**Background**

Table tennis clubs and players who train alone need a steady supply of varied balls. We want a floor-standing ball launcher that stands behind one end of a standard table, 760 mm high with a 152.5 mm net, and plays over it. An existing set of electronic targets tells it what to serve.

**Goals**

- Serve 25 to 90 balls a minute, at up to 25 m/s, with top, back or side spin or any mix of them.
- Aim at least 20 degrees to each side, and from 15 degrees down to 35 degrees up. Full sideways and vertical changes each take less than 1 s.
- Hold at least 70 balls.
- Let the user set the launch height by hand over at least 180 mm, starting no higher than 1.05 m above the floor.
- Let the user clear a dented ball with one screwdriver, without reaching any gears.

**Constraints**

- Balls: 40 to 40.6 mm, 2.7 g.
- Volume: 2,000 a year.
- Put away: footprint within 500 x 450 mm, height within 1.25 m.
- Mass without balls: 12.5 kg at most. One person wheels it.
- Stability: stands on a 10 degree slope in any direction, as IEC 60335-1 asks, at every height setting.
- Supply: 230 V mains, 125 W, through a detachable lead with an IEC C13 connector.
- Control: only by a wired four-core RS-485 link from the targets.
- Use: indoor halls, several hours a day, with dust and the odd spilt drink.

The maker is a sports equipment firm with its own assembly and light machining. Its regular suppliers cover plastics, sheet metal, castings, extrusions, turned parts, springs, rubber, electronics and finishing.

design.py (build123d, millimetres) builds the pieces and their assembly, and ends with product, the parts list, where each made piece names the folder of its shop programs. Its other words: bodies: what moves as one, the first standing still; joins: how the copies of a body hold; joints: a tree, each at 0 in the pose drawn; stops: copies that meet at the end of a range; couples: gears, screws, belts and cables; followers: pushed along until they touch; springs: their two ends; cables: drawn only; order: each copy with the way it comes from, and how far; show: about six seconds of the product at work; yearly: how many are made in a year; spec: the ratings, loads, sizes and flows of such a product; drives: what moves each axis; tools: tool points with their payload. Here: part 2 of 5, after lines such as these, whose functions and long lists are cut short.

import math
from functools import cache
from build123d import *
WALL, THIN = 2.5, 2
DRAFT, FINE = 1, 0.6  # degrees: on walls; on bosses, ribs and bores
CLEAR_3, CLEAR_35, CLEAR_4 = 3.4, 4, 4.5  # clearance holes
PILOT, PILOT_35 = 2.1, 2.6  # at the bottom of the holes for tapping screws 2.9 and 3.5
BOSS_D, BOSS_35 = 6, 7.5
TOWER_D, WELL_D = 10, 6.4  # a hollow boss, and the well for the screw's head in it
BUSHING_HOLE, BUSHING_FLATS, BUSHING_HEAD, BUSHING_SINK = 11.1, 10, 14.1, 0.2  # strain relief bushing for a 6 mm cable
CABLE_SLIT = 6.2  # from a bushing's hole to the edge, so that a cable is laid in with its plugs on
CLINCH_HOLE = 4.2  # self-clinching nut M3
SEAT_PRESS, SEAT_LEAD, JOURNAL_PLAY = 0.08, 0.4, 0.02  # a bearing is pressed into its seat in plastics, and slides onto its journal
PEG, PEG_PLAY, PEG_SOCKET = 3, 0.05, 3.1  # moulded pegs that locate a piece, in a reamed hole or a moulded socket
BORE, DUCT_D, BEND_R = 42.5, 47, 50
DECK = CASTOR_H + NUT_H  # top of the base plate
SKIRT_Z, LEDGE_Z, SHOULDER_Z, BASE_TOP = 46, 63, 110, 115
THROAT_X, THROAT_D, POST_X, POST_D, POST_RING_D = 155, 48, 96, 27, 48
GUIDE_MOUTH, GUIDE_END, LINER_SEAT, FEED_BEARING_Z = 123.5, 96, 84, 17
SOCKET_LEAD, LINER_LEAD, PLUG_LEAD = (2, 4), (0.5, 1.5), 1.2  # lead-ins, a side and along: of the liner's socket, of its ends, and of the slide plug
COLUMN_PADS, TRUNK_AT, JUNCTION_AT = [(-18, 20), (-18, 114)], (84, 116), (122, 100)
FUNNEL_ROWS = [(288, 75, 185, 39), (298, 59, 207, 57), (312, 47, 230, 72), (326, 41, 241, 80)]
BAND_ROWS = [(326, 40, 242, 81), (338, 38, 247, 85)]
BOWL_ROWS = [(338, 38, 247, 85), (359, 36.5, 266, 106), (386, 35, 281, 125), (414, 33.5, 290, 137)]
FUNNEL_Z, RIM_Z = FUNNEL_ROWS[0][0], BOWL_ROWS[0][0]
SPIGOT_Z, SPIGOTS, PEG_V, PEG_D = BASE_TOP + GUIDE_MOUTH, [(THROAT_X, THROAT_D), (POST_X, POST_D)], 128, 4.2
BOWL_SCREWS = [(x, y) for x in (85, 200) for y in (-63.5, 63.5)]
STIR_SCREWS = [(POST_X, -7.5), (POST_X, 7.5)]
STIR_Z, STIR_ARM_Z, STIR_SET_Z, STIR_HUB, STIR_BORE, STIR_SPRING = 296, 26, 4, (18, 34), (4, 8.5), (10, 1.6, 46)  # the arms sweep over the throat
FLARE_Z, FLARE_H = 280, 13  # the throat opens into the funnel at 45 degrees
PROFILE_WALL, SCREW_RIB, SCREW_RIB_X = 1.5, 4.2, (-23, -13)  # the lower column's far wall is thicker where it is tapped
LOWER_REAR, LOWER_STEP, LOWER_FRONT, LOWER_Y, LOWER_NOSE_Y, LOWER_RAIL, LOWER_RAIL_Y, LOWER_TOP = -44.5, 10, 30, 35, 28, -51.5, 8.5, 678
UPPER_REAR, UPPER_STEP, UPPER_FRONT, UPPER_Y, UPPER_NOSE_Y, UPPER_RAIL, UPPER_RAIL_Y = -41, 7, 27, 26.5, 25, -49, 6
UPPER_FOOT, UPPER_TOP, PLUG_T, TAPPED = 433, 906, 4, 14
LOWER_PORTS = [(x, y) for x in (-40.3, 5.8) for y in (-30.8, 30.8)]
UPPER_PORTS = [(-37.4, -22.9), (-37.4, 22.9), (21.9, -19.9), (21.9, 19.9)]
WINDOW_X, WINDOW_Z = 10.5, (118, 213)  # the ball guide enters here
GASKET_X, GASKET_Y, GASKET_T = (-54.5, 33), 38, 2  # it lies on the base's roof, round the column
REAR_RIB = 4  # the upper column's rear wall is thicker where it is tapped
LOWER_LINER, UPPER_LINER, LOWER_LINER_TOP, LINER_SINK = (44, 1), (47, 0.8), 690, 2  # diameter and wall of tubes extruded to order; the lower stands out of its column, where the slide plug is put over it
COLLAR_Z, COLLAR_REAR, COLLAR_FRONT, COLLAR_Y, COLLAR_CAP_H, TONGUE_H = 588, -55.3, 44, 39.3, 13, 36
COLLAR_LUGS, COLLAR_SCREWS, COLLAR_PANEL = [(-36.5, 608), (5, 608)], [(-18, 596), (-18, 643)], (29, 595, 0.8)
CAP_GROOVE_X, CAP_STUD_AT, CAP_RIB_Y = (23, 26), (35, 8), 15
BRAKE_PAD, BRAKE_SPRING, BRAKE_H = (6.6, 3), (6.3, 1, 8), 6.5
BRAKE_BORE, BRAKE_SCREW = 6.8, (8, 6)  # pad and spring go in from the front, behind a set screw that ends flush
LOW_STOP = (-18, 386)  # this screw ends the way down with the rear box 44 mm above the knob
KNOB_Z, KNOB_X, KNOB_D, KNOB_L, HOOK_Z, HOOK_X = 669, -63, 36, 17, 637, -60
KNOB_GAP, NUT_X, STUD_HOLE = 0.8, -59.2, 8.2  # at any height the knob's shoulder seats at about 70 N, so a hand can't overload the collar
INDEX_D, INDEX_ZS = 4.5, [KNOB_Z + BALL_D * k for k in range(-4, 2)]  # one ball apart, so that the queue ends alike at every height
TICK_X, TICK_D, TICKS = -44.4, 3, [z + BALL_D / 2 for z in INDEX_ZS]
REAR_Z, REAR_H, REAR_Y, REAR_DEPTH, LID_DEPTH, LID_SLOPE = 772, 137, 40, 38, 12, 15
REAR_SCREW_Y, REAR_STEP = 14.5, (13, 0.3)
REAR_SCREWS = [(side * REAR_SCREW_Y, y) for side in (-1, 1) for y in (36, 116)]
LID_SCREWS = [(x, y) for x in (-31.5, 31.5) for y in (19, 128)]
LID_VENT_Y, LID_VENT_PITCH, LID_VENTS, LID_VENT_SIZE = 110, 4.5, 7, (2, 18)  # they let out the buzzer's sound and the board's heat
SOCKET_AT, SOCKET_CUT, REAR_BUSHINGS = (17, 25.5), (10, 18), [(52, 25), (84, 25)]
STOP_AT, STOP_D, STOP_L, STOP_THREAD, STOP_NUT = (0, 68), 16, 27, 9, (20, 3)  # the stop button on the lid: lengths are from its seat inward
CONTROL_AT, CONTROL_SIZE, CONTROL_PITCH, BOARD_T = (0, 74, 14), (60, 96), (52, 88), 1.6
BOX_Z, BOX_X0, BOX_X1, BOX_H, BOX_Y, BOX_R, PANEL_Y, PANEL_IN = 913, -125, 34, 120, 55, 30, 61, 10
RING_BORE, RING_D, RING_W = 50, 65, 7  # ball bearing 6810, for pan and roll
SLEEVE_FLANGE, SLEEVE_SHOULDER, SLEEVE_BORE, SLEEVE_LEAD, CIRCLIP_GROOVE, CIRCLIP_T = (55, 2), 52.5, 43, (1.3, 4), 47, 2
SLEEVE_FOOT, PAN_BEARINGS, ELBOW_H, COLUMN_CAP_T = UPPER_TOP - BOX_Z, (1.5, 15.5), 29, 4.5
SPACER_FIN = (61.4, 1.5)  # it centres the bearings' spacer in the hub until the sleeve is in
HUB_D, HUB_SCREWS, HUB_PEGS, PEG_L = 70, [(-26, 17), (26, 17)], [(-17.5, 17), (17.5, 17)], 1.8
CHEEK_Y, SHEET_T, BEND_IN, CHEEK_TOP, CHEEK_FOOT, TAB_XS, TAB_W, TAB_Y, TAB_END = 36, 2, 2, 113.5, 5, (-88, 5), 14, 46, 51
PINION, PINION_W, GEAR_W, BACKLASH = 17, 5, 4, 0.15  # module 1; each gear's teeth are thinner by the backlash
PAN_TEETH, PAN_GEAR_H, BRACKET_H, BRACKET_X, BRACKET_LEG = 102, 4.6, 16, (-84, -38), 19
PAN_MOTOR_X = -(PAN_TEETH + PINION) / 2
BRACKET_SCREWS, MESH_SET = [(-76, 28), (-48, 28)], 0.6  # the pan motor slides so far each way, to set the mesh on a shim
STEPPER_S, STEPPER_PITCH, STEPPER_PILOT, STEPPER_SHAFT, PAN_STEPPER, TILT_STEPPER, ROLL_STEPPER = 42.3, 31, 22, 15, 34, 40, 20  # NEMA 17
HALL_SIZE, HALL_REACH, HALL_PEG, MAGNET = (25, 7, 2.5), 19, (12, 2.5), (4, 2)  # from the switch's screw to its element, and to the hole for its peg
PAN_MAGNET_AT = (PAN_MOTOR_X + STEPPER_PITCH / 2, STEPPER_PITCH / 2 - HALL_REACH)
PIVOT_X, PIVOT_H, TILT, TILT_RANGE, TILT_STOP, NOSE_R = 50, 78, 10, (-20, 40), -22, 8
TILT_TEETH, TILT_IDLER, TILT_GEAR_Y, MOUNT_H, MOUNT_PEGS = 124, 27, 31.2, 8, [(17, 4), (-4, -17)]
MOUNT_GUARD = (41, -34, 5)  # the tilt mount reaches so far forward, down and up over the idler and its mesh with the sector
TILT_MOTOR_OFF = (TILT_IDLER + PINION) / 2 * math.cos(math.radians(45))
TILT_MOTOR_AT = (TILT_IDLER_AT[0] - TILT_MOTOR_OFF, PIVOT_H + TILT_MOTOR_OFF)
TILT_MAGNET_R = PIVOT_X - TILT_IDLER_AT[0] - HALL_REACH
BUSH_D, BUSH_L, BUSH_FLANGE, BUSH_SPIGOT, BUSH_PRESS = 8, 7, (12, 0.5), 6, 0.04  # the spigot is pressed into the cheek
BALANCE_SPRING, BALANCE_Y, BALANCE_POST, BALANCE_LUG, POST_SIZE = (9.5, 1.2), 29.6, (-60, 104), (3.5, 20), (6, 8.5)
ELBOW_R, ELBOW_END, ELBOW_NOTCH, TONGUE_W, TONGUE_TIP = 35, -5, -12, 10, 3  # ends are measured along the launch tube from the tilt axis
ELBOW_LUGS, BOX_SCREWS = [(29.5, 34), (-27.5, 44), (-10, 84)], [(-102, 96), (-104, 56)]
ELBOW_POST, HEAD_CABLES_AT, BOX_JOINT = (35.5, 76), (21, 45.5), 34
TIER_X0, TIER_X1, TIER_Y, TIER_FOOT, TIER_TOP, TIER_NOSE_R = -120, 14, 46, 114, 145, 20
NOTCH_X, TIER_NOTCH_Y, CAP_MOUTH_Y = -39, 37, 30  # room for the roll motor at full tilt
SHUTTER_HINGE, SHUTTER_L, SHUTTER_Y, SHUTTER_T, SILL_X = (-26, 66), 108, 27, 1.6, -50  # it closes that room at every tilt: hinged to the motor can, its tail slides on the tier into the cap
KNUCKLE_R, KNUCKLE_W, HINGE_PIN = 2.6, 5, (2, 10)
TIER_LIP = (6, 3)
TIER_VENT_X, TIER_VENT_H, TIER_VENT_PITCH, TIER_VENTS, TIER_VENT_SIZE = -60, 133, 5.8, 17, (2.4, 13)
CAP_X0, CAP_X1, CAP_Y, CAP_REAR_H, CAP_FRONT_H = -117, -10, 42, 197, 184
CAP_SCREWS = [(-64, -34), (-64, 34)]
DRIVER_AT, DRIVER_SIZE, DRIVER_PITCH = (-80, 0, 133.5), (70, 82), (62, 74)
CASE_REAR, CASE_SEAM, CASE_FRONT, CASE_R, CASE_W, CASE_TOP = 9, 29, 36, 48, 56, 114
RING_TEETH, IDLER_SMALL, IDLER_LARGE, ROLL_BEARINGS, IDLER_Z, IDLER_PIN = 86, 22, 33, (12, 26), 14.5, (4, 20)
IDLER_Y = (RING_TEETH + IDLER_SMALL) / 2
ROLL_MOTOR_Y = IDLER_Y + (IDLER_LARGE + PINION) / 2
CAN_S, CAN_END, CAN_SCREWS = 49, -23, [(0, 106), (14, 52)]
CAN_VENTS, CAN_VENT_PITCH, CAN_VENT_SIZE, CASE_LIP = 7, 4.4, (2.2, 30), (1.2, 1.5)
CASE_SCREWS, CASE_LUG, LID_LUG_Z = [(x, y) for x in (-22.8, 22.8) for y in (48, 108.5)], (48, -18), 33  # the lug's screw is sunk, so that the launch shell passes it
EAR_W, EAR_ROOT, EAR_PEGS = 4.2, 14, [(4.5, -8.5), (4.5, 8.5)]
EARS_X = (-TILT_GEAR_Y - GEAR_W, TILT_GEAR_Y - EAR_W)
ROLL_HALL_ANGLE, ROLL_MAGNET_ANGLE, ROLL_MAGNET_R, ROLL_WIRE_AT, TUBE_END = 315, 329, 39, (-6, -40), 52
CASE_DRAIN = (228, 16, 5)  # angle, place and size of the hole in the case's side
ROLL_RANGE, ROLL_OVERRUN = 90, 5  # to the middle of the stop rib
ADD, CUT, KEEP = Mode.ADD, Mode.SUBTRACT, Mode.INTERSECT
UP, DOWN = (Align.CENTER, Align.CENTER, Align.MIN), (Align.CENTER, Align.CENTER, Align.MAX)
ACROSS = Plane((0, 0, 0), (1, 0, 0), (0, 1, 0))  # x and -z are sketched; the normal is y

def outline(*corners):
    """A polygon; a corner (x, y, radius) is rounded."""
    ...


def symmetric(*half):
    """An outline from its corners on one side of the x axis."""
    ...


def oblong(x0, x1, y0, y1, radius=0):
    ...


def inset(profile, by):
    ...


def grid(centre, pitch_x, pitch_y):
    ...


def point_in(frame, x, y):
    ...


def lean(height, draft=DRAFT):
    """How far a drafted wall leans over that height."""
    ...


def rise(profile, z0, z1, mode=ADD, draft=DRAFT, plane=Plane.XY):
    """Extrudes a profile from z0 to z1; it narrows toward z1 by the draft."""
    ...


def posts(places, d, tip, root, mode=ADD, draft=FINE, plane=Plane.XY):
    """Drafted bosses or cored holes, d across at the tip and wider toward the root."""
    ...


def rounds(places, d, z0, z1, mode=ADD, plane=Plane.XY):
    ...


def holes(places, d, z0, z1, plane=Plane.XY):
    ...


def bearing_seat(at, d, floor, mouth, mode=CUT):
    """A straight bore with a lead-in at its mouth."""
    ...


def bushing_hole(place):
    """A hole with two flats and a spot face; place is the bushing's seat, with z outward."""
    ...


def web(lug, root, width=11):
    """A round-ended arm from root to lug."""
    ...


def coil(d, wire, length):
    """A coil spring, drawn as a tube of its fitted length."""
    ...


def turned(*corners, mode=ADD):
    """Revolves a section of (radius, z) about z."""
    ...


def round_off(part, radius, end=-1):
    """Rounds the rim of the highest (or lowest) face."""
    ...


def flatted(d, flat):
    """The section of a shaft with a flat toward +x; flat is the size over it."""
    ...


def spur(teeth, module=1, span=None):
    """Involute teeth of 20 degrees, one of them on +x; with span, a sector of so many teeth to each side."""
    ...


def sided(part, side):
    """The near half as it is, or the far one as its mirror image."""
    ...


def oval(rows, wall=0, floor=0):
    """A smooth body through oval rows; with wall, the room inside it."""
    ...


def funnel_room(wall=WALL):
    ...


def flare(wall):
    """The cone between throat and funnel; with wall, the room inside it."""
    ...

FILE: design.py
def make_funnel():
    with BuildPart() as funnel:
        add(oval(FUNNEL_ROWS))
        add(oval(BAND_ROWS))
        for x, d in SPIGOTS:
            posts([(x, 0)], d, SPIGOT_Z, FUNNEL_Z)
        add(Pos(THROAT_X, 0) * flare(0))
        with BuildPart(mode=Mode.PRIVATE) as hollow:
            add(funnel_room())
            posts(BOWL_SCREWS, BOSS_D + 1, RIM_Z, FUNNEL_Z, CUT)
        add(hollow.part, mode=CUT)
        posts([(THROAT_X, 0)], BORE, SPIGOT_Z, FLARE_Z, CUT)
        add(Pos(THROAT_X, 0) * flare(WALL), mode=CUT)
        posts([(POST_X, 0)], 22, FUNNEL_Z, SPIGOT_Z, CUT)  # the stirrer's motor hangs in the post
        holes([(x, BASE_TOP + PEG_V) for x, _ in SPIGOTS], PEG_D + 0.1, -THROAT_D, THROAT_D, Plane.XZ)
        holes([(POST_X, 0)], 7.2, FUNNEL_Z, FUNNEL_Z + WALL)
        holes(STIR_SCREWS, 2.9, FUNNEL_Z, FUNNEL_Z + WALL)
        posts(BOWL_SCREWS, PILOT, RIM_Z - 8.5, RIM_Z, CUT)
    return funnel.part


def bowl_opening():
    _, x0, x1, half = BOWL_ROWS[0]
    with BuildSketch() as opening:
        with Locations(((x0 + x1) / 2, 0)):
            Ellipse((x1 - x0) / 2 - 4.5, half - 4.5)
        with Locations(*BOWL_SCREWS):
            Circle(4.5, mode=CUT)
    return opening.face()


def make_bowl():
    z, x0, x1, half = BOWL_ROWS[-1]
    with BuildPart() as bowl:
        add(oval(BOWL_ROWS))
        add(oval(BOWL_ROWS[:-1] + [(z + 1, x0, x1 + 0.3, half + 0.4)], THIN, THIN), mode=CUT)
        rise(bowl_opening(), RIM_Z, RIM_Z + THIN + 0.01, CUT, 0)
        holes(BOWL_SCREWS, CLEAR_3, RIM_Z, RIM_Z + THIN + 0.01)
    return bowl.part


def make_stirrer_hub():
    d, height = STIR_HUB
    with BuildPart() as hub:
        Cylinder(d / 2, height, align=UP)
        chamfer(hub.edges().sort_by(Axis.Z)[0], 0.5)
        holes([(0, 0)], STIR_BORE[0], 0, STIR_BORE[1])
        holes([(0, STIR_ARM_Z)], STIR_SPRING[0] + 0.1, -d, d, Plane.YZ)
        holes([(0, STIR_SET_Z)], 3, 0, d, Plane.YZ)  # M3
    return hub.part


def make_stirrer_spring():
    return coil(*STIR_SPRING)


# Column

def lower_outline():
    return symmetric((LOWER_RAIL, -LOWER_RAIL_Y, 2.5), (LOWER_REAR, -LOWER_RAIL_Y, 1), (LOWER_REAR, -LOWER_Y, 3), (LOWER_STEP, -LOWER_Y, 2.5), (LOWER_STEP, -LOWER_NOSE_Y, 0.5), (LOWER_FRONT, -LOWER_NOSE_Y, 12))


def upper_outline(rail=True):
    return symmetric(*[(UPPER_RAIL, -UPPER_RAIL_Y, 2.5), (UPPER_REAR, -UPPER_RAIL_Y, 0.8)][:2 * rail], (UPPER_REAR, -UPPER_Y, 3), (UPPER_STEP - 1, -UPPER_Y, 2.2), (UPPER_STEP + 1, -UPPER_NOSE_Y, 0.8), (UPPER_FRONT, -UPPER_NOSE_Y, 9))


def extrusion(plan, ports, core, boss):
    """A hollow section with an open screw port in each corner."""
    with BuildSketch() as section:
        add(plan)
        add(inset(plan, PROFILE_WALL), mode=CUT)
        for x, y in ports:
            out = math.degrees(math.atan2(math.copysign(1, y), math.copysign(1, x)))
            with Locations(Location((x, y), out)):
                Circle(boss / 2)
                Rectangle(boss, boss, align=(Align.MIN, Align.CENTER))
                Circle(core / 2, mode=CUT)
                Rectangle(boss / 2 + 0.1, core / 2, align=(Align.MAX, Align.CENTER), mode=CUT)
        add(plan, mode=KEEP)
    return section.face()


def lower_section():
    with BuildSketch() as section:
        add(extrusion(lower_outline(), LOWER_PORTS, 3.3, 7))
        add(oblong(*SCREW_RIB_X, LOWER_Y - SCREW_RIB, LOWER_Y - 0.5, 1))
    return section.face()


def upper_section():
    with BuildSketch() as section:
        add(extrusion(upper_outline(), UPPER_PORTS, 2.5, 6))
        for y in (-REAR_SCREW_Y, REAR_SCREW_Y):
            add(oblong(UPPER_REAR + 0.5, UPPER_REAR + REAR_RIB, y - 2.7, y + 2.7, 1))
    return section.face()


COLUMN_TAPS = [(x, BASE_TOP + v) for x, v in COLUMN_PADS] + COLLAR_SCREWS + [LOW_STOP]


def make_lower_column():
    with BuildPart() as column:
        rise(lower_section(), DECK, LOWER_TOP, draft=0)
        holes(LOWER_PORTS, 4, DECK, DECK + TAPPED)  # M4
        holes(LOWER_PORTS[2:], 4, LOWER_TOP - TAPPED, LOWER_TOP)
        rise(oblong(WINDOW_X, LOWER_FRONT + 1, -LOWER_Y, LOWER_Y), *WINDOW_Z, CUT, 0)
        holes(COLUMN_TAPS, 4, -LOWER_Y, SCREW_RIB - LOWER_Y, Plane.XZ)
        holes([(0, KNOB_Z)], STUD_HOLE, LOWER_RAIL, LOWER_RAIL + PROFILE_WALL, Plane.YZ)  # the knob's stud bears here
    return column.part


def make_column_gasket():  # it keeps a spill from the mains parts below
    with BuildPart() as gasket:
        rise(oblong(*GASKET_X, -GASKET_Y, GASKET_Y, 3), 0, GASKET_T, draft=0)
        rise(lower_outline(), 0, GASKET_T, CUT, 0)
    return gasket.part


def make_upper_column():
    with BuildPart() as column:
        rise(upper_section(), UPPER_FOOT, UPPER_TOP, draft=0)
        holes(UPPER_PORTS, 3, UPPER_FOOT, UPPER_FOOT + TAPPED)  # M3
        holes(UPPER_PORTS, 3, UPPER_TOP - TAPPED, UPPER_TOP)
        holes([(-x, REAR_Z + y) for x, y in REAR_SCREWS], 3, UPPER_REAR, UPPER_REAR + REAR_RIB, Plane.YZ)
        holes([(0, z) for z in INDEX_ZS], INDEX_D, UPPER_RAIL, UPPER_RAIL + PROFILE_WALL + 0.7, Plane.YZ)  # for the knob's pin
        holes([(TICK_X, z) for z in TICKS], TICK_D, UPPER_RAIL_Y - PROFILE_WALL, UPPER_RAIL_Y, Plane.XZ)  # height scale
    return column.part


LOWER_LINER_L = LOWER_LINER_TOP - BASE_TOP - LINER_SEAT
UPPER_LINER_L = UPPER_TOP - UPPER_FOOT + 2 * LINER_SINK - 0.3


def make_lower_liner():
    (d, wall), (side, along) = LOWER_LINER, LINER_LEAD
    r, top = d / 2, LOWER_LINER_L
    with BuildPart() as tube:
        turned((r - wall, 0), (r - side, 0), (r, along), (r, top - along), (r - side, top), (r - wall, top))
    return tube.part


def make_upper_liner():
    d, wall = UPPER_LINER
    with BuildPart() as tube:
        rounds([(0, 0)], d, 0, UPPER_LINER_L)
        holes([(0, 0)], d - 2 * wall, 0, UPPER_LINER_L)
    return tube.part


def make_slide_plug():
    gap = PROFILE_WALL + 0.25
    rear, front, step = LOWER_REAR + gap, LOWER_FRONT - gap, LOWER_NOSE_Y - gap
    with BuildPart() as plug:
        rise(symmetric((rear, -26.9, 1), (-35.5, -26.9, 1), (-35.5, gap - LOWER_Y, 2), (1, gap - LOWER_Y, 2), (1, -step, 1), (front, -step, 12 - gap)), 0, PLUG_T, draft=0)
        rise(oblong(SCREW_RIB_X[0] - 0.4, SCREW_RIB_X[1] + 0.4, LOWER_Y - SCREW_RIB - 0.3, LOWER_Y, 1), 0, PLUG_T, CUT, 0)
        holes([(0, 0)], LOWER_LINER[0] + 1, 0, PLUG_T)
        posts([(0, 0)], LOWER_LINER[0] + 1, PLUG_LEAD, 0, CUT, 45)
        holes([(0, 0)], UPPER_LINER[0] + 0.4, PLUG_T - LINER_SINK, PLUG_T)
        holes(UPPER_PORTS, CLEAR_3, 0, PLUG_T)
    return plug.part


def collar_outline():
    return symmetric((COLLAR_REAR, -COLLAR_Y, 4), (COLLAR_FRONT, -COLLAR_Y, 7))


@cache
def collar_room():
    with BuildPart() as room:
        rise(inset(collar_outline(), WALL), LOWER_TOP, COLLAR_Z + WALL, draft=FINE)
        for side in (-1, 1):  # ribs that bear on the column
            rise(oblong(COLLAR_SCREWS[0][0] - 5, COLLAR_SCREWS[0][0] + 5, *sorted((side * (LOWER_Y + 0.05), side * (COLLAR_Y + 2)))), COLLAR_Z + WALL, LOWER_TOP, CUT, FINE)
        rise(oblong(NUT_X - 0.1, LOWER_RAIL, -6.75, 6.75), LOWER_TOP, KNOB_Z - 7.6, draft=FINE)  # pocket for the M8 nut
    return room.part


def make_collar():
    half, foot, proud = COLLAR_PANEL
    with BuildPart() as collar:
        rise(collar_outline(), LOWER_TOP, COLLAR_Z, draft=FINE)
        round_off(collar, 1.5, 0)
        rise(symmetric((KNOB_X + KNOB_GAP, -9.5, 1.5), (COLLAR_REAR, -9.5, 4), (COLLAR_REAR, -15), (COLLAR_REAR + THIN, -15)), LOWER_TOP, KNOB_Z - 10, draft=FINE)  # the nut's boss, blended into the wall
        rise(oblong(COLLAR_FRONT - THIN, COLLAR_FRONT + proud, -half, half), LOWER_TOP, foot, draft=FINE)  # raised panel
        posts([(0, HOOK_Z)], BOSS_D + 1, HOOK_X, COLLAR_REAR + 1.5, plane=Plane.YZ)
        for x, z in COLLAR_LUGS:  # lugs for the net's bracket
            for side in (-1, 1):
                rise(oblong(x - 3.8, x + 3.8, z - 8.5, z + 8.5, 1), side * (COLLAR_Y - 1.5), side * (COLLAR_Y + 2.5), draft=3, plane=Plane.XZ)
        add(collar_room(), mode=CUT)
        rise(inset(lower_outline(), -0.15), COLLAR_Z, COLLAR_Z + WALL, CUT, 0)
        holes([(0, KNOB_Z)], 8.5, KNOB_X, NUT_X + 1, Plane.YZ)
        posts([(0, HOOK_Z)], PILOT, LOWER_RAIL, HOOK_X, CUT, plane=Plane.YZ)
        posts(COLLAR_SCREWS, CLEAR_4, -LOWER_Y, -COLLAR_Y, CUT, plane=Plane.XZ)
    return collar.part


BRAKE_TAPPED = BRAKE_SCREW[1] + 2.5


@cache
def collar_cap_room():
    with BuildPart() as room:
        rise(inset(collar_outline(), WALL), 0, COLLAR_CAP_H - 3)
        posts(LOWER_PORTS[2:], 7.4, 0, COLLAR_CAP_H, CUT)
        rise(oblong(UPPER_FRONT + 0.4, COLLAR_FRONT, -BRAKE_H, BRAKE_H), COLLAR_CAP_H, 0.2, CUT, FINE)  # the brake's barrel
    return room.part


def make_collar_cap():
    with BuildSketch() as tongue:
        add(inset(upper_outline(False), -3.6))
        add(oblong(UPPER_STEP + 4, COLLAR_FRONT, -COLLAR_Y, COLLAR_Y), mode=KEEP)
    with BuildPart() as cap:
        rise(collar_outline(), 0, COLLAR_CAP_H)
        round_off(cap, 1.5)
        rise(tongue.face(), COLLAR_CAP_H, COLLAR_CAP_H + TONGUE_H, draft=FINE)  # it guides the upper column's nose
        add(collar_cap_room(), mode=CUT)
        for side in (-1, 1):
            y = side * CAP_RIB_Y  # ribs between the column's nose and the collar's front wall
            rise(oblong(LOWER_FRONT + 0.05, COLLAR_FRONT - WALL + 0.1, y - 1, y + 1), COLLAR_CAP_H - 3, -3, draft=FINE)
            rise(oblong(*CAP_GROOVE_X, side * COLLAR_Y - 1.2, side * COLLAR_Y + 1.2), COLLAR_CAP_H, 0, CUT)
            posts([CAP_STUD_AT], 5, side * (COLLAR_Y + 0.8), side * (COLLAR_Y - 1), draft=3, plane=Plane.XZ)
        rise(inset(upper_outline(), -0.25), COLLAR_CAP_H - 3, COLLAR_CAP_H, CUT, 0)
        rise(inset(upper_outline(False), -0.25 - lean(TONGUE_H, FINE)), COLLAR_CAP_H + TONGUE_H, COLLAR_CAP_H, CUT, FINE)
        posts(LOWER_PORTS[2:], 4.3, 0, COLLAR_CAP_H, CUT)
        holes([(0, BRAKE_H)], BRAKE_BORE, UPPER_FRONT, COLLAR_FRONT, Plane.YZ)
        holes([(0, BRAKE_H)], BRAKE_SCREW[0], COLLAR_FRONT - BRAKE_TAPPED, COLLAR_FRONT, Plane.YZ)  # M8
    return cap.part


def make_brake_pad():
    d, t = BRAKE_PAD
    with BuildPart() as pad:
        Cylinder(d / 2, t, align=UP)
        chamfer(pad.edges().filter_by(GeomType.CIRCLE).sort_by(Axis.Z)[0], 0.3)
    return pad.part


def make_brake_spring():
    return coil(*BRAKE_SPRING)


def make_net_hook():
    with BuildPart() as hook:
        rise(outline((-7, 6, 3), (-7, -33, 6), (7, -33, 6), (7, -20, 1.5), (3, -20, 1.5), (3, -27, 2), (-2, -27, 2), (-2, -14, 2), (7, -10, 2), (7, 6, 3)), 0, SHEET_T, draft=0)
        holes([(0, 0)], CLEAR_3, 0, SHEET_T)
    return hook.part


def rear_outline():
    return oblong(-REAR_Y, REAR_Y, 0, REAR_H, 4)


CONTROL_SCREWS = grid(CONTROL_AT, *CONTROL_PITCH)
RAIL_GROOVE = UPPER_REAR - UPPER_RAIL + 0.4


@cache
def rear_box_room():
    with BuildPart() as room:
        rise(inset(rear_outline(), WALL), REAR_DEPTH, WALL)
        for y, z in REAR_BUSHINGS:
            half = CABLE_SLIT / 2 + lean(REAR_DEPTH - z)
            rise(oblong(-REAR_Y - 1, 2 * WALL - REAR_Y, y - half, y + half), REAR_DEPTH, z + BUSHING_FLATS / 2 - 0.2)
        rise(oblong(-UPPER_RAIL_Y - 0.5 - THIN, UPPER_RAIL_Y + 0.5 + THIN, -2, REAR_H + 2), 0, RAIL_GROOVE + THIN, CUT)
        posts(LID_SCREWS, 8, REAR_DEPTH, 0, CUT)
        posts(LID_SCREWS, PILOT, REAR_DEPTH - 11, REAR_DEPTH)
        posts(CONTROL_SCREWS, BOSS_D, CONTROL_AT[2], 0, CUT)
        posts(CONTROL_SCREWS, PILOT, WALL + 1, CONTROL_AT[2])
    return room.part


REAR_SEATS = [Location(Plane((lean(REAR_DEPTH - z) - REAR_Y + BUSHING_SINK, y, z), (0, 1, 0), (-1, 0, 0))) for y, z in REAR_BUSHINGS]


def make_rear_box():
    with BuildPart() as box:
        rise(rear_outline(), REAR_DEPTH, 0)
        add(rear_box_room(), mode=CUT)
        rise(oblong(-UPPER_RAIL_Y - 0.5, UPPER_RAIL_Y + 0.5, -2, REAR_H + 2), 0, RAIL_GROOVE, CUT)  # it straddles the column's rail
        posts(LID_SCREWS, 4.2, REAR_DEPTH - 13, 0, CUT)
        holes(REAR_SCREWS, CLEAR_3, 0, WALL)
        for seat in REAR_SEATS:
            bushing_hole(seat)
        rise(oblong(REAR_Y - lean(REAR_DEPTH) - REAR_STEP[1], REAR_Y + 2, -2, REAR_H + 2), 0, REAR_DEPTH - REAR_STEP[0], CUT)  # step along the side
        with Locations((SOCKET_AT[0], 0, SOCKET_AT[1])):
            Box(SOCKET_CUT[0], 4 * WALL, SOCKET_CUT[1], mode=CUT)
    return box.part


def lid_form(wall):
    with BuildPart() as form:
        rise(inset(rear_outline(), wall), 0, LID_DEPTH - wall, draft=2)
        split(bisect_by=Plane((0, 1.6 * wall, 2), (1, 0, 0), (0, LID_DEPTH - 2, -LID_SLOPE)))  # the lower end slopes
    return form.part


@cache
def rear_lid_room():
    with BuildPart() as room:
        add(lid_form(WALL))
        posts(LID_SCREWS, TOWER_D - 0.6, 0, LID_DEPTH, CUT)
    return room.part


def make_rear_lid():
    with BuildPart() as lid:
        add(lid_form(0))
        add(rear_lid_room(), mode=CUT)
        posts(LID_SCREWS, WELL_D - 0.4, WALL, LID_DEPTH, CUT)
        holes(LID_SCREWS, CLEAR_3, 0, WALL)
        holes([STOP_AT], STOP_D + 0.2, LID_DEPTH - WALL, LID_DEPTH)
        with BuildSketch(Plane.XY.offset(LID_DEPTH - WALL)):
            with Locations((0, LID_VENT_Y)), GridLocations(LID_VENT_PITCH, 0, LID_VENTS, 1):
                SlotOverall(*LID_VENT_SIZE[::-1], rotation=90)
        extrude(amount=WALL, taper=DRAFT, mode=CUT)
    return lid.part


def bare_board(size, pitch):
    with BuildPart() as board:
        rise(oblong(-size[0] / 2, size[0] / 2, -size[1] / 2, size[1] / 2, 2), 0, BOARD_T, draft=0)
        holes(grid((0, 0), *pitch), 3.2, 0, BOARD_T)
    return board.part


def make_control_board():
    return bare_board(CONTROL_SIZE, CONTROL_PITCH)


def make_driver_board():
    return bare_board(DRIVER_SIZE, DRIVER_PITCH)


# Pan joint and head box

COLUMN_CAP_TOP = SLEEVE_FOOT + COLUMN_CAP_T
CIRCLIP_H = PAN_BEARINGS[1] + RING_W


@cache
def column_cap_room():
    with BuildPart() as room:
        rise(inset(upper_outline(), -0.25), SLEEVE_FOOT - 7, SLEEVE_FOOT)
        posts([(0, 0)], SLEEVE_FLANGE[0] + 0.2, SLEEVE_FOOT + SLEEVE_FLANGE[1], SLEEVE_FOOT - 7)
    return room.part


def make_column_cap():
    with BuildPart() as cap:
        rise(symmetric((UPPER_REAR + 0.5, -UPPER_Y - 3.6, 1), (UPPER_FRONT + 3.1, -UPPER_Y - 3.6, 12)), SLEEVE_FOOT - 7, COLUMN_CAP_TOP)
        add(column_cap_room(), mode=CUT)
        holes([(0, 0)], SLEEVE_SHOULDER + 0.2, SLEEVE_FOOT, COLUMN_CAP_TOP)
        posts(UPPER_PORTS, CLEAR_3 - 0.2, SLEEVE_FOOT, COLUMN_CAP_TOP, CUT)
    return cap.part


SLEEVE_SOCKET = UPPER_LINER[0] + 0.4


def make_pan_sleeve():
    flange, seat, bore, top = SLEEVE_FLANGE[0] / 2, (RING_BORE - JOURNAL_PLAY) / 2, SLEEVE_BORE / 2, ELBOW_H - 0.5
    with BuildPart() as sleeve:
        turned((SLEEVE_SOCKET / 2, SLEEVE_FOOT), (flange, SLEEVE_FOOT), (flange, SLEEVE_FOOT + SLEEVE_FLANGE[1]), (SLEEVE_SHOULDER / 2, SLEEVE_FOOT + SLEEVE_FLANGE[1]),
               (SLEEVE_SHOULDER / 2, PAN_BEARINGS[0]), (seat, PAN_BEARINGS[0]), (seat, top - 0.5), (seat - 0.5, top), (bore, top), (bore, SLEEVE_FOOT + LINER_SINK + SLEEVE_LEAD[1]),
               (bore + SLEEVE_LEAD[0], SLEEVE_FOOT + LINER_SINK), (SLEEVE_SOCKET / 2, SLEEVE_FOOT + LINER_SINK))
        turned((CIRCLIP_GROOVE / 2, CIRCLIP_H), (flange, CIRCLIP_H), (flange, CIRCLIP_H + CIRCLIP_T + 0.15), (CIRCLIP_GROOVE / 2, CIRCLIP_H + CIRCLIP_T + 0.15), mode=CUT)
    return sleeve.part


SPACER_L = PAN_BEARINGS[1] - PAN_BEARINGS[0] - RING_W


def make_bearing_spacer():  # between the inner rings of the pan bearings
    (fin_d, fin_t), bore, wall = SPACER_FIN, RING_BORE / 2 + 0.1, SLEEVE_SHOULDER / 2 + 1
    low, high = (SPACER_L - fin_t) / 2, (SPACER_L + fin_t) / 2
    with BuildPart() as spacer:
        turned((bore + 0.2, 0), (wall - 0.1, 0), (wall, low), (fin_d / 2, low), (fin_d / 2, high), (wall, high), (wall - 0.1, SPACER_L), (bore + 0.2, SPACER_L), (bore, low))
    return spacer.part


def make_pan_hub():
    low, high, mid = PAN_BEARINGS[0], CIRCLIP_H, HUB_SCREWS[0][1]
    with BuildPart() as hub:
        turned((0, low), (HUB_D / 2 - lean(mid - low), low), (HUB_D / 2, mid), (HUB_D / 2 - lean(high - mid), high), (0, high))
        rounds(HUB_SCREWS, BOSS_D + 1, -CHEEK_Y, CHEEK_Y, plane=Plane.XZ)
        rounds(HUB_PEGS, PEG + 2, -CHEEK_Y, CHEEK_Y, plane=Plane.XZ)
        rounds(HUB_PEGS, PEG - PEG_PLAY, -CHEEK_Y - PEG_L, CHEEK_Y + PEG_L, plane=Plane.XZ)
        posts([(0, 0)], RING_D - 3, high - RING_W, low + RING_W, CUT)
        for mouth, inward in ((low, 1), (high, -1)):
            bearing_seat((0, 0), RING_D, mouth + inward * RING_W, mouth)
        for side in (-1, 1):
            posts(HUB_SCREWS, PILOT, side * (CHEEK_Y - 12), side * CHEEK_Y, CUT, plane=Plane.XZ)
    return hub.part

def make_pan_sector():
    feet, top = UPPER_PORTS[:2], PAN_GEAR_H + GEAR_W
    with BuildPart() as sector:
        rise(Rot(0, 0, 180) * spur(PAN_TEETH, span=9), PAN_GEAR_H, top, draft=0)
        rounds(feet, 9.6, PAN_GEAR_H, top)
        holes([(0, 0)], HUB_D + 3, PAN_GEAR_H, top)
        posts(feet, 8.6, COLUMN_CAP_TOP, PAN_GEAR_H)
        posts(feet, 6, COLUMN_CAP_TOP + 3, top, CUT)
        holes(feet, CLEAR_3, COLUMN_CAP_TOP, top)
        holes([PAN_MAGNET_AT], MAGNET[0] + 0.1, top - MAGNET[1], top)
    return sector.part


def make_pinion():
    with BuildPart() as pinion:
        rise(spur(PINION), 0, PINION_W, draft=0)
        rise(flatted(5.04, 4.54), 0, PINION_W, CUT, 0)
    return pinion.part


TILT_MOTOR_SCREWS = grid(TILT_MOTOR_AT, STEPPER_PITCH, STEPPER_PITCH)
PAN_MOTOR_SCREWS = grid((PAN_MOTOR_X, 0), STEPPER_PITCH, STEPPER_PITCH)
TILT_HALL, PAN_HALL = TILT_MOTOR_SCREWS[2], PAN_MOTOR_SCREWS[3]
CHEEK_BEND_H = CHEEK_FOOT + SHEET_T + BEND_IN


def tilted(angle=TILT):
    """The launch tube's frame, seen from the side of the head box."""
    return Pos(PIVOT_X, PIVOT_H) * Rot(0, 0, angle)


def cheek_reamed(side):
    """The holes that set the tilt axis and its gears, each with its diameter."""
    mount = [(TILT_MOTOR_AT[0] + x, TILT_MOTOR_AT[1] + h) for x, h in MOUNT_PEGS if side < 0]
    return [((PIVOT_X, PIVOT_H), BUSH_SPIGOT), *[(place, PEG) for place in HUB_PEGS + mount]]


def cheek_outline(side, foot):
    """The cheek's flat side, with its holes; its two tabs reach down to foot."""
    slope = math.radians(90 - TILT_RANGE[1])  # the roll case meets this edge two degrees past full tilt
    nose, chin, sill = PIVOT_X + NOSE_R / math.tan(slope / 2), PIVOT_H - NOSE_R, CHEEK_BEND_H + 2
    (a0, a1), (b0, b1) = [(x - TAB_W / 2, x + TAB_W / 2) for x in TAB_XS]
    rest = [(35, 42, 4), *[(*point_in(tilted(TILT_STOP), CASE_REAR, t), 1) for t in (-29, -20)], (40, 60, 3)]  # this finger is the roll case's lower stop
    with BuildSketch() as cheek:
        add(outline((a0, foot), (a1, foot), (a1, sill, 1), (b0, sill, 1), (b0, foot), (b1, foot), (b1, sill, 1), (30.5, sill, 3), (30.5, 21, 5), (35, 27, 5), *(rest if side < 0 else [(35, 45, 10)]),
                    (43, chin, 2), (nose, chin, NOSE_R), (nose - (CHEEK_TOP - chin) / math.tan(slope), CHEEK_TOP, 3), (-64, CHEEK_TOP, 4), (a0, 36, 8)))
        with Locations(*HUB_SCREWS, *BRACKET_SCREWS, *(TILT_MOTOR_SCREWS if side < 0 else ELBOW_LUGS + [ELBOW_POST])):
            Circle(CLEAR_3 / 2, mode=CUT)
        others = [(BALANCE_POST, CLINCH_HOLE)] if side > 0 else [(TILT_MOTOR_AT, 8), ((TILT_HALL[0] + HALL_PEG[0], TILT_HALL[1]), HALL_PEG[1])]
        for place, d in cheek_reamed(side) + others:
            with Locations(place):
                Circle(d / 2, mode=CUT)
    return cheek.face()


def bent_leg(reach):
    """The section of a right-angled bend about the origin, with a leg that runs to -y and on along +x to reach."""
    with BuildSketch() as leg:
        Circle(BEND_IN + SHEET_T)
        Circle(BEND_IN, mode=CUT)
        Rectangle(10, 10, align=(Align.MAX, Align.MAX), mode=KEEP)
        add(oblong(0, reach, -BEND_IN - SHEET_T, -BEND_IN))
    return leg.face()


def cheek(side):
    bend_y = CHEEK_Y + SHEET_T + BEND_IN
    with BuildPart() as plate:
        rise(cheek_outline(side, CHEEK_BEND_H), CHEEK_Y, CHEEK_Y + SHEET_T, draft=0)
        for x in TAB_XS:  # the covers are screwed to these tabs
            extrude(Plane((x, CHEEK_BEND_H, bend_y), (0, 0, 1), (-1, 0, 0)) * bent_leg(TAB_END - bend_y), amount=TAB_W / 2, both=True)
        holes([(x, -TAB_Y) for x in TAB_XS], CLINCH_HOLE, CHEEK_FOOT, CHEEK_FOOT + SHEET_T, ACROSS)
    return sided(plate.part, side)


def make_cheek_near():
    return cheek(1)


def make_cheek_far():
    return cheek(-1)


def bracket_openings():
    """Slots for the pan motor's pilot and screws, and the hole for its switch's peg."""
    with BuildSketch() as openings:
        for places, d in (([(PAN_MOTOR_X, 0)], STEPPER_PILOT + 0.2), (PAN_MOTOR_SCREWS, CLEAR_3)):
            with Locations(*places):
                SlotCenterToCenter(2 * MESH_SET, d)
        with Locations((PAN_HALL[0], PAN_HALL[1] - HALL_PEG[0])):
            Circle(HALL_PEG[1] / 2)
    return openings.sketch


def make_motor_bracket():
    with BuildPart() as bracket:
        rise(oblong(-CHEEK_Y, CHEEK_Y, 0, 2 * BRACKET_LEG, BEND_IN + SHEET_T), *BRACKET_X, draft=0, plane=Plane.YZ)
        rise(oblong(SHEET_T - CHEEK_Y, CHEEK_Y - SHEET_T, SHEET_T, 2 * BRACKET_LEG, BEND_IN), *BRACKET_X, CUT, 0, Plane.YZ)
        split(bisect_by=Plane.XY.offset(BRACKET_LEG), keep=Keep.BOTTOM)
        extrude(bracket_openings(), SHEET_T, mode=CUT)
        holes([(x, h - BRACKET_H) for x, h in BRACKET_SCREWS], CLINCH_HOLE, -CHEEK_Y, CHEEK_Y, Plane.XZ)
    return bracket.part


def elbow_way(d):
    """The bend from the riser to the tilt axis, a little longer than the elbow at both ends."""
    corner = (0, PIVOT_H - PIVOT_X * math.tan(math.radians(TILT)))
    with BuildPart() as way:
        with BuildLine():
            FilletPolyline((0, ELBOW_H - 2), corner, point_in(tilted(), ELBOW_END + 2, 0), radius=ELBOW_R)
        with BuildSketch(Plane((0, ELBOW_H - 2, 0), (0, 0, -1), (0, 1, 0))):
            Circle(d / 2)
        sweep()
    return way.part


@cache
def elbow_room():
    with BuildPart() as room:
        add(elbow_way(BORE))
        rise(tilted() * oblong(ELBOW_NOTCH, 0, -DUCT_D / 2 - 2, DUCT_D / 2 + 2), 0, TONGUE_W / 2 + 0.6)  # the roll case's tongues swing in these notches
    return room.part


def elbow(side):
    with BuildPart() as half:
        add(elbow_way(DUCT_D))
        rise(outline((-40, ELBOW_H), (40, ELBOW_H), *[point_in(tilted(), ELBOW_END, t) for t in (-30, 40)], (-40, BOX_H)), 0, 30, KEEP)
        with BuildSketch():
            for lug, inward in zip(ELBOW_LUGS, (180, 0, -45)):
                with Locations(Location(lug, inward) * Pos(5, 0)):
                    SlotCenterToCenter(10, 8.5)
        extrude(amount=WALL)
        if side > 0:
            posts(ELBOW_LUGS, 6.6, CHEEK_Y, 0)
            for end in (0, CHEEK_Y):
                posts(ELBOW_LUGS, PILOT, CHEEK_Y / 2, end, CUT)
            posts([ELBOW_POST], BOSS_D, CHEEK_Y, BORE / 2)
            posts([ELBOW_POST], PILOT, DUCT_D / 2, CHEEK_Y, CUT)
        else:
            holes(ELBOW_LUGS, CLEAR_3, 0, WALL)
        add(elbow_room(), mode=CUT)
    return sided(half.part, side)


def make_elbow_near():
    return elbow(1)


def make_elbow_far():
    return elbow(-1)


def make_tilt_mount():  # it holds the motor's pilot and the idler's axle at their centres, and with the cheek shuts the gears in
    half, face = STEPPER_S / 2, MOUNT_H - WALL
    screws = grid((0, 0), STEPPER_PITCH, STEPPER_PITCH)
    front, low, high = MOUNT_GUARD
    with BuildPart() as mount:
        rise(outline((-half, -half, 5), (-2, -half, 5), (4, low, 5), (front, low, 5), (front, high, 5), (half, half, 5), (-half, half, 5)), MOUNT_H, face)
        posts(screws[:2] + screws[3:] + [(TILT_MOTOR_OFF, -TILT_MOTOR_OFF)], 5.95, 0, face)
        posts(MOUNT_PEGS, PEG + 1.2, 0, face)
        rounds(MOUNT_PEGS, PEG - PEG_PLAY, -PEG_L, 0)
        holes([(0, 0)], STEPPER_PILOT + 0.2, face, MOUNT_H)
        posts(screws, 3.1, MOUNT_H, 0, CUT)
    return mount.part


def make_tilt_idler():
    with BuildPart() as idler:
        rise(spur(TILT_IDLER), 0, GEAR_W, draft=0)
        rounds([(0, 0)], 10, -0.6, GEAR_W + 0.5)
        holes([(0, 0)], 6.2, -1, MOUNT_H)
    return idler.part


def make_tilt_sector():
    mid = 180 - TILT
    with BuildPart() as sector:
        rise(Rot(0, 0, mid) * spur(TILT_TEETH, span=12), 0, GEAR_W, draft=0)
        rise(outline((CASE_REAR - 0.2, -EAR_ROOT, 2), (CASE_REAR - 0.2, EAR_ROOT, 2), (-22, EAR_ROOT + 2), (-26, -9)), 0, GEAR_W, draft=0)
        rise(Rot(0, 0, mid) * symmetric((24, -8, 3), (44, -21, 3), (48, 0, 20)), 0, GEAR_W, CUT, 0)
        rounds(EAR_PEGS, 2.94, GEAR_W, GEAR_W + 3)  # glued into the roll case's ear
        holes([(0, 0)], BUSH_D + 0.2, 0, GEAR_W)
        with PolarLocations(TILT_MAGNET_R, 1, mid):
            Cylinder(MAGNET[0] / 2 + 0.05, MAGNET[1], align=UP, mode=CUT)
    return sector.part


def make_pivot_bush():
    spigot = (BUSH_SPIGOT + BUSH_PRESS) / 2
    with BuildPart() as bush:
        turned((2, -PEG_L), (spigot - 0.3, -PEG_L), (spigot, 0.3 - PEG_L), (spigot, 0), (BUSH_FLANGE[0] / 2, 0), (BUSH_FLANGE[0] / 2, BUSH_FLANGE[1]), (BUSH_D / 2, BUSH_FLANGE[1]),
               (BUSH_D / 2, BUSH_L - 0.5), (BUSH_D / 2 - 0.5, BUSH_L), (2, BUSH_L))  # M4 through
    return bush.part


BALANCE_HOOK = point_in(tilted(), *BALANCE_LUG)
BALANCE_L = math.dist(BALANCE_POST, BALANCE_HOOK)


def make_balance_spring():
    return coil(*BALANCE_SPRING, BALANCE_L)


def box_outline():
    return outline((BOX_X0, 0, BOX_R), (BOX_X1, 0, 6), (BOX_X1, BOX_H, 8), (BOX_X0, BOX_H, 6))


def panel_outline():
    return outline((BOX_X0 + PANEL_IN, PANEL_IN, BOX_R - PANEL_IN), (BOX_X1 - PANEL_IN + 1, PANEL_IN, 5), (BOX_X1 - PANEL_IN + 1, BOX_H - PANEL_IN, 6), (BOX_X0 + PANEL_IN, BOX_H - PANEL_IN, 6))


@cache
def head_cover_room(side):
    with BuildPart() as room:
        rise(inset(box_outline(), WALL), 0, BOX_Y - WALL)
        round_off(room, 1.5)
        rise(inset(panel_outline(), WALL), BOX_Y - WALL, PANEL_Y - WALL, draft=6)
        rise(oblong(TIER_X0 - 1.1, TIER_X1 + 1.1, TIER_FOOT, BOX_H + 3), 0, TIER_Y + 0.2)  # the vent tier stands in this opening
        rise(oblong(0, BOX_X1 + 3, 8, BOX_H + 3), 0, CHEEK_Y + SHEET_T + 3)  # the cheeks and the elbow reach out here
        rise(oblong(-10, BOX_X1 + 3, -3, 12), 0, HUB_D / 2 + 1)
        x, z = HEAD_CABLES_AT
        rise(oblong(x - CABLE_SLIT / 2 - 0.1, x + CABLE_SLIT / 2 + 0.1, -3, 12), HUB_D / 2, z - BUSHING_FLATS / 2 + 1.2)
        rise(oblong(-51, -4, -3, 12), 0, 41)  # the pan sector's feet swing here, and meet its edge 3 degrees past the range
        rise(oblong(TIER_X0 + 8, TIER_X1 - 4, TIER_FOOT - 1.9, TIER_FOOT), BOX_Y - 2, TIER_Y + 0.5, CUT)  # ledge under the tier's flange
        for x in TAB_XS:
            rise(oblong(x - 5, x + 5, 1, CHEEK_FOOT + 0.04), BOX_Y - 2, TAB_Y - 4.5, CUT, FINE)
        if side > 0:
            posts(BOX_SCREWS, BOSS_D + 0.5, BOX_JOINT, PANEL_Y, CUT)
            posts(BOX_SCREWS, PILOT, PANEL_Y - WALL - 0.5, BOX_JOINT)
        else:
            posts(BOX_SCREWS, TOWER_D + 1, 0, PANEL_Y, CUT, DRAFT)
    return room.part


COVER_SEAT = Location(Plane((HEAD_CABLES_AT[0], lean(HEAD_CABLES_AT[1]) + BUSHING_SINK, HEAD_CABLES_AT[1]), (1, 0, 0), (0, -1, 0)))


def head_cover(side):
    with BuildPart() as cover:
        rise(box_outline(), 0, BOX_Y)
        round_off(cover, 4)
        rise(panel_outline(), BOX_Y - WALL, PANEL_Y, draft=6)
        round_off(cover, 2.5)
        add(head_cover_room(side), mode=CUT)
        if side < 0:
            posts(BOX_SCREWS, TOWER_D + 1 - 2 * lean(BOX_JOINT), -BOX_JOINT, 0, draft=DRAFT)
            posts(BOX_SCREWS, WELL_D + 0.6, WALL - BOX_JOINT, PANEL_Y, CUT, DRAFT)
            holes(BOX_SCREWS, CLEAR_3, -BOX_JOINT, WALL - BOX_JOINT)
        posts([(x, -TAB_Y) for x in TAB_XS], CLEAR_3, CHEEK_FOOT + 0.5, 0, CUT, plane=ACROSS)
        bushing_hole(COVER_SEAT)
    return sided(cover.part, side)


def make_head_cover_near():
    return head_cover(1)


def make_head_cover_far():
    return head_cover(-1)


def tier_form(wall):
    with BuildPart() as form:
        rise(inset(symmetric((TIER_X0, -TIER_Y, 5), (TIER_X1, -TIER_Y), (TIER_X1, -TIER_NOTCH_Y), (NOTCH_X, -TIER_NOTCH_Y, 6)), wall), TIER_FOOT, TIER_TOP + 1)
        rise(inset(outline((TIER_X0 + 0.5, 100), (TIER_X1 + 0.3, 100), (TIER_X1 + 0.3, TIER_TOP, TIER_NOSE_R), (TIER_X0 - 0.5, TIER_TOP, 5), (TIER_X0 - 0.5, TIER_FOOT - 5)), wall), -BOX_Y, BOX_Y, KEEP, 0, Plane.XZ)
    return form.part


DRIVER_SCREWS = grid(DRIVER_AT, *DRIVER_PITCH)


@cache
def vent_tier_room():
    with BuildPart() as room:
        add(tier_form(WALL))
        rise(oblong(NOTCH_X - 6, TIER_X1 - 4, -TIER_Y + 5, TIER_Y - 5), TIER_FOOT, BOX_H + 2)  # clears the tilt motor
        rise(oblong(SILL_X - THIN - 0.2, SILL_X + 1, -TIER_NOTCH_Y, TIER_NOTCH_Y), TIER_TOP, DRIVER_AT[2] + 2, CUT, FINE)  # a rib under the sill screens the driver board
        rise(inset(oblong(SILL_X, NOTCH_X + 2, -SHUTTER_Y - 2, SHUTTER_Y + 2), -lean(TIER_TOP - TIER_FOOT)), TIER_FOOT, TIER_TOP)  # the shutter dips through here
        posts(DRIVER_SCREWS, BOSS_D, DRIVER_AT[2], TIER_TOP, CUT)
        posts(DRIVER_SCREWS, PILOT, TIER_TOP - WALL, DRIVER_AT[2])
    return room.part


def make_vent_tier():
    with BuildPart() as tier:
        add(tier_form(0))
        for side in (-1, 1):  # flanges that the covers trap
            rise(oblong(TIER_X0 + 8, TIER_X1 - 4, *sorted((side * (TIER_Y - 1), side * (TIER_Y + 4.5)))), TIER_FOOT, TIER_FOOT + WALL, draft=0)
        rise(oblong(TIER_X0 - TIER_LIP[0], TIER_X0 + 1.5, 5.5 - TIER_Y, TIER_Y - 5.5, 1), BOX_H + 0.2, BOX_H + TIER_LIP[1])  # lip over the covers' rear edge
        add(vent_tier_room(), mode=CUT)
        for side in (-1, 1):
            with BuildSketch(Plane.XZ.offset(side * TIER_Y)):
                with Locations((TIER_VENT_X, TIER_VENT_H)):
                    with GridLocations(TIER_VENT_PITCH, 0, TIER_VENTS, 1):
                        Rectangle(*TIER_VENT_SIZE)
            extrude(amount=-side * (WALL + 0.6), mode=CUT)
        holes(CAP_SCREWS, CLEAR_3, TIER_TOP - WALL, TIER_TOP)
        holes([(DRIVER_AT[0] - 2, 0)], 28, TIER_TOP - WALL, TIER_TOP)  # warm air rises into the cap
    return tier.part


def cap_roof(wall):
    return Plane((CAP_X0, 0, CAP_REAR_H - wall), z_dir=(CAP_REAR_H - CAP_FRONT_H, 0, CAP_X1 - CAP_X0))


def cap_form(wall):
    with BuildPart() as form:
        rise(oblong(CAP_X0 + wall, CAP_X1 - wall, wall - CAP_Y, CAP_Y - wall, CAP_Y - wall - 1), TIER_TOP, CAP_REAR_H + 2, draft=FINE)
        split(bisect_by=cap_roof(wall), keep=Keep.BOTTOM)
        round_off(form, 3 - wall)
    return form.part


@cache
def top_cap_room():
    with BuildPart() as room:
        rise(oblong(NOTCH_X, CAP_X1 + 5, -CAP_MOUTH_Y, CAP_MOUTH_Y), TIER_TOP, CAP_REAR_H, draft=FINE)  # the roll motor swings in under the roof
        split(bisect_by=cap_roof(THIN + 2), keep=Keep.BOTTOM)
        add(cap_form(THIN))
        posts(CAP_SCREWS, BOSS_D - 0.5, TIER_TOP, CAP_REAR_H, CUT)
        posts(CAP_SCREWS, PILOT, TIER_TOP + 20, TIER_TOP)
    return room.part


def make_top_cap():
    with BuildPart() as cap:
        add(cap_form(0))
        add(top_cap_room(), mode=CUT)
    return cap.part


SHUTTER_AT = point_in(tilted(), *SHUTTER_HINGE)
SHUTTER_SLOPE = math.degrees(math.atan2(TIER_TOP - SHUTTER_AT[1], SHUTTER_AT[0] - SILL_X) + math.asin(KNUCKLE_R / math.dist(SHUTTER_AT, (SILL_X, TIER_TOP))))
LUG_X = SHUTTER_Y - KNUCKLE_W - 0.4  # outer faces of the motor can's lugs


@cache
def shutter_room():
    with BuildPart() as room:
        rise(outline((THIN - SHUTTER_Y, -KNUCKLE_R), (SHUTTER_Y - THIN, -KNUCKLE_R), (0, KNUCKLE_R - SHUTTER_T)), -SHUTTER_L - 1, -KNUCKLE_R - 0.6, draft=0, plane=Plane.YZ)
    return room.part


def make_shutter():  # balls that land on it roll off its ridge
    r, front = KNUCKLE_R, -KNUCKLE_R - 0.6
    with BuildPart() as shutter:
        rise(outline((-SHUTTER_Y, -r), (SHUTTER_Y, -r), (SHUTTER_Y, SHUTTER_T - r), (0, r), (-SHUTTER_Y, SHUTTER_T - r)), -SHUTTER_L, front, draft=0, plane=Plane.YZ)
        rise(oblong(-SHUTTER_L, SHUTTER_L, -SHUTTER_Y, SHUTTER_Y, 8), -r, r, KEEP, 0)
        add(shutter_room(), mode=CUT)
        for side in (-1, 1):
            inner, outer = side * (SHUTTER_Y - KNUCKLE_W), side * SHUTTER_Y
            rise(outline((0, -r), (0, r), (-4 * r, SHUTTER_T - r), (-4 * r, -r)), inner, outer, draft=0, plane=Plane.XZ)
            rounds([(0, 0)], 2 * r, inner, outer, plane=Plane.XZ)
        holes([(0, 0)], HINGE_PIN[0] + 0.4, -SHUTTER_Y, SHUTTER_Y, Plane.XZ)
    return shutter.part


# Roll joint

ROLL_MOTOR_SCREWS = grid((0, ROLL_MOTOR_Y), STEPPER_PITCH, STEPPER_PITCH)
CASE_FLOOR, LID_FLOOR = CASE_REAR + WALL, CASE_FRONT - WALL
ROLL_HALL_SEAT = Rot(0, 0, ROLL_HALL_ANGLE) * Pos(ROLL_MAGNET_R, -HALL_REACH / 2, IDLER_Z - 0.5) * Rot(0, 0, 90)
ROLL_HALL, ROLL_HALL_PEG = point_in(ROLL_HALL_SEAT, 0, 0), point_in(ROLL_HALL_SEAT, HALL_PEG[0], 0)


def case_outline():
    with BuildSketch() as plan:
        Circle(CASE_R)
        add(oblong(-CASE_W / 2, CASE_W / 2, 0, CASE_TOP, 4))
        fillet([v for v in plan.vertices() if 30 < v.Y < 45], 1)
    return plan.face()


def case_lug():
    return web(CASE_LUG, [0.92 * v for v in CASE_LUG], BOSS_D + 1.2)


def case_lip(play):
    """The inner half of the wall between the screws: the lid's lip, or with play the case's rebate."""
    with BuildSketch() as lip:
        add(inset(case_outline(), WALL - CASE_LIP[0] - play))
        add(inset(case_outline(), WALL + 2 * play), mode=CUT)
        with Locations(*CASE_SCREWS):
            Circle(7 - 4 * play, mode=CUT)
    return lip.sketch


def case_half_room(floor, bearing_face, pin_face):
    """The room in the roll case or its lid, round the bearing's seat and the bosses."""
    way = math.copysign(1, CASE_SEAM - floor)
    with BuildPart() as room:
        rise(inset(case_outline(), WALL), CASE_SEAM, floor)
        posts([(0, 0)], RING_D + 2 * THIN + 0.6, bearing_face + way * RING_W, floor, CUT)
        bearing_seat((0, 0), RING_D, bearing_face, bearing_face + way * RING_W, ADD)
        rounds([(0, 0)], RING_D - 4, floor, bearing_face)
        posts([(0, IDLER_Y)], 8, pin_face, floor, CUT)
        posts(CASE_SCREWS, BOSS_D + 0.6, CASE_SEAM, floor, CUT)
    return room.part


@cache
def roll_case_room():
    with BuildPart() as room:
        add(case_half_room(CASE_FLOOR, ROLL_BEARINGS[0], IDLER_Z - 0.3))
        extrude(Pos(0, 0, CASE_SEAM) * case_lip(PEG_PLAY), -CASE_LIP[1] - 0.2)
        posts([ROLL_HALL, ROLL_HALL_PEG], BOSS_D - 0.4, IDLER_Z - 0.5, CASE_FLOOR, CUT)
        rounds([ROLL_HALL_PEG], HALL_PEG[1], CASE_FLOOR, IDLER_Z)
        rounds([(0, IDLER_Y)], IDLER_PIN[0] + 0.05, CASE_FLOOR - 0.2, IDLER_Z)
        posts(CASE_SCREWS, PILOT, CASE_FLOOR, CASE_SEAM)
        posts([CASE_LUG], PILOT, CASE_SEAM - 13, CASE_SEAM)
    return room.part


def ear(x):
    with BuildPart() as lug:
        rise(oblong(x, x + EAR_W, -20, 20), CASE_REAR, -12, draft=FINE)
        rise(outline((EAR_ROOT, CASE_REAR), (-EAR_ROOT, CASE_REAR), (-6.5, -CASE_REAR, 7), (6.5, -CASE_REAR, 7)), x - 1, x + EAR_W + 1, KEEP, 0, Plane.YZ)
    return lug.part


def tongues():
    """Two prongs that carry the ball over the gap at the tilt axis."""
    r = BORE / 2 + 0.2
    with BuildPart() as prongs:
        turned((r, CASE_FLOOR), (r + 1.25, TONGUE_TIP, 0.6), (r + 3, TONGUE_TIP, 0.6), (r + 4, CASE_REAR), (r + 4, CASE_FLOOR))
        rise(oblong(-TONGUE_W / 2, TONGUE_W / 2, -30, 30), CASE_FLOOR, 0, KEEP)
    return prongs.part


def make_roll_case():
    lug_s, lug_t = BALANCE_LUG
    with BuildPart() as case:
        rise(case_outline(), CASE_SEAM, CASE_REAR)
        round_off(case, 0.8, 0)
        rise(case_lug(), CASE_SEAM, CASE_SEAM - 15, draft=FINE)
        posts([ROLL_HALL], BOSS_D, CASE_REAR - 2.5, CASE_REAR)
        for x in EARS_X:
            add(ear(x))
        rise(oblong(-BALANCE_Y - 1.6, -BALANCE_Y + 1.6, lug_t - 4, lug_t + 4), CASE_REAR, lug_s - 3.6, draft=FINE)  # lug for the balance spring
        add(roll_case_room(), mode=CUT)
        with Locations((0, 0, CASE_REAR)):
            Cone(BORE / 2 + 2.5, BORE / 2 + 0.2, WALL, align=UP, mode=CUT)  # flared, to take the ball at any tilt
        add(tongues())
        holes([(0, ROLL_MOTOR_Y)], STEPPER_PILOT + 0.2, CASE_REAR, CASE_FLOOR)
        holes(ROLL_MOTOR_SCREWS + CAN_SCREWS, CLEAR_3, CASE_REAR, CASE_FLOOR)
        holes([ROLL_WIRE_AT], 5, CASE_REAR, CASE_FLOOR)
        holes([(0, CASE_DRAIN[1])], CASE_DRAIN[2], CASE_R - WALL - 0.6, CASE_R + 1, Plane.YZ.rotated((0, 0, CASE_DRAIN[0])))
        posts([ROLL_HALL], PILOT + 0.1, IDLER_Z - 0.5, CASE_REAR - 2.5, CUT)
        holes([(0, 0)], BUSH_D + 0.2, -CHEEK_Y, CHEEK_Y, Plane.YZ)
        holes([(t, s) for s, t in EAR_PEGS], 3, EARS_X[1], CHEEK_Y, Plane.YZ)
        holes([(lug_t, lug_s)], 2.5, -BALANCE_Y - 2, -BALANCE_Y + 2, Plane.YZ)
    return case.part


@cache
def roll_lid_room():
    with BuildPart() as room:
        add(case_half_room(LID_FLOOR, ROLL_BEARINGS[1] + RING_W, ROLL_BEARINGS[1] + 0.3))
        posts([(0, IDLER_Y)], IDLER_PIN[0] + 0.05, CASE_FLOOR + IDLER_PIN[1], ROLL_BEARINGS[1] + 0.3)
    return room.part


def make_roll_lid():
    with BuildSketch() as skirt:  # its two ends stop the rib in the ring gear
        Circle(RING_D / 2 + THIN + 0.2)
        Circle(RING_D / 2 + 0.4, mode=CUT)
        add(outline((0, 0), *[point_in(Rot(0, 0, 270 + side * (180 - ROLL_RANGE - ROLL_OVERRUN)), RING_D, 0) for side in (-1, 1)], (RING_D, -RING_D), (-RING_D, -RING_D)), mode=KEEP)
    with BuildPart() as lid:
        rise(case_outline(), CASE_SEAM, CASE_FRONT)
        round_off(lid, 0.8)
        rise(case_lug(), CASE_SEAM, LID_LUG_Z, draft=FINE)
        posts([(0, 0)], RING_D + 2 * THIN + 0.6, ROLL_BEARINGS[1], LID_FLOOR)
        posts([(0, IDLER_Y)], 8, ROLL_BEARINGS[1] + 0.3, LID_FLOOR)
        add(roll_lid_room(), mode=CUT)
        extrude(Pos(0, 0, CASE_SEAM) * case_lip(0), -CASE_LIP[1])
        rise(skirt.face(), ROLL_BEARINGS[1], ROLL_BEARINGS[1] - 3)
        holes([(0, 0)], RING_BORE + 1, LID_FLOOR, CASE_FRONT)
        posts(CASE_SCREWS + [CASE_LUG], CLEAR_3 - 0.2, CASE_SEAM, CASE_FRONT, CUT)
        posts([CASE_LUG], WELL_D - 0.4, LID_LUG_Z, CASE_FRONT, CUT)
    return lid.part


def can_outline():
    return oblong(-CAN_S / 2, CAN_S / 2, ROLL_MOTOR_Y - CAN_S / 2, ROLL_MOTOR_Y + CAN_S / 2, 9)
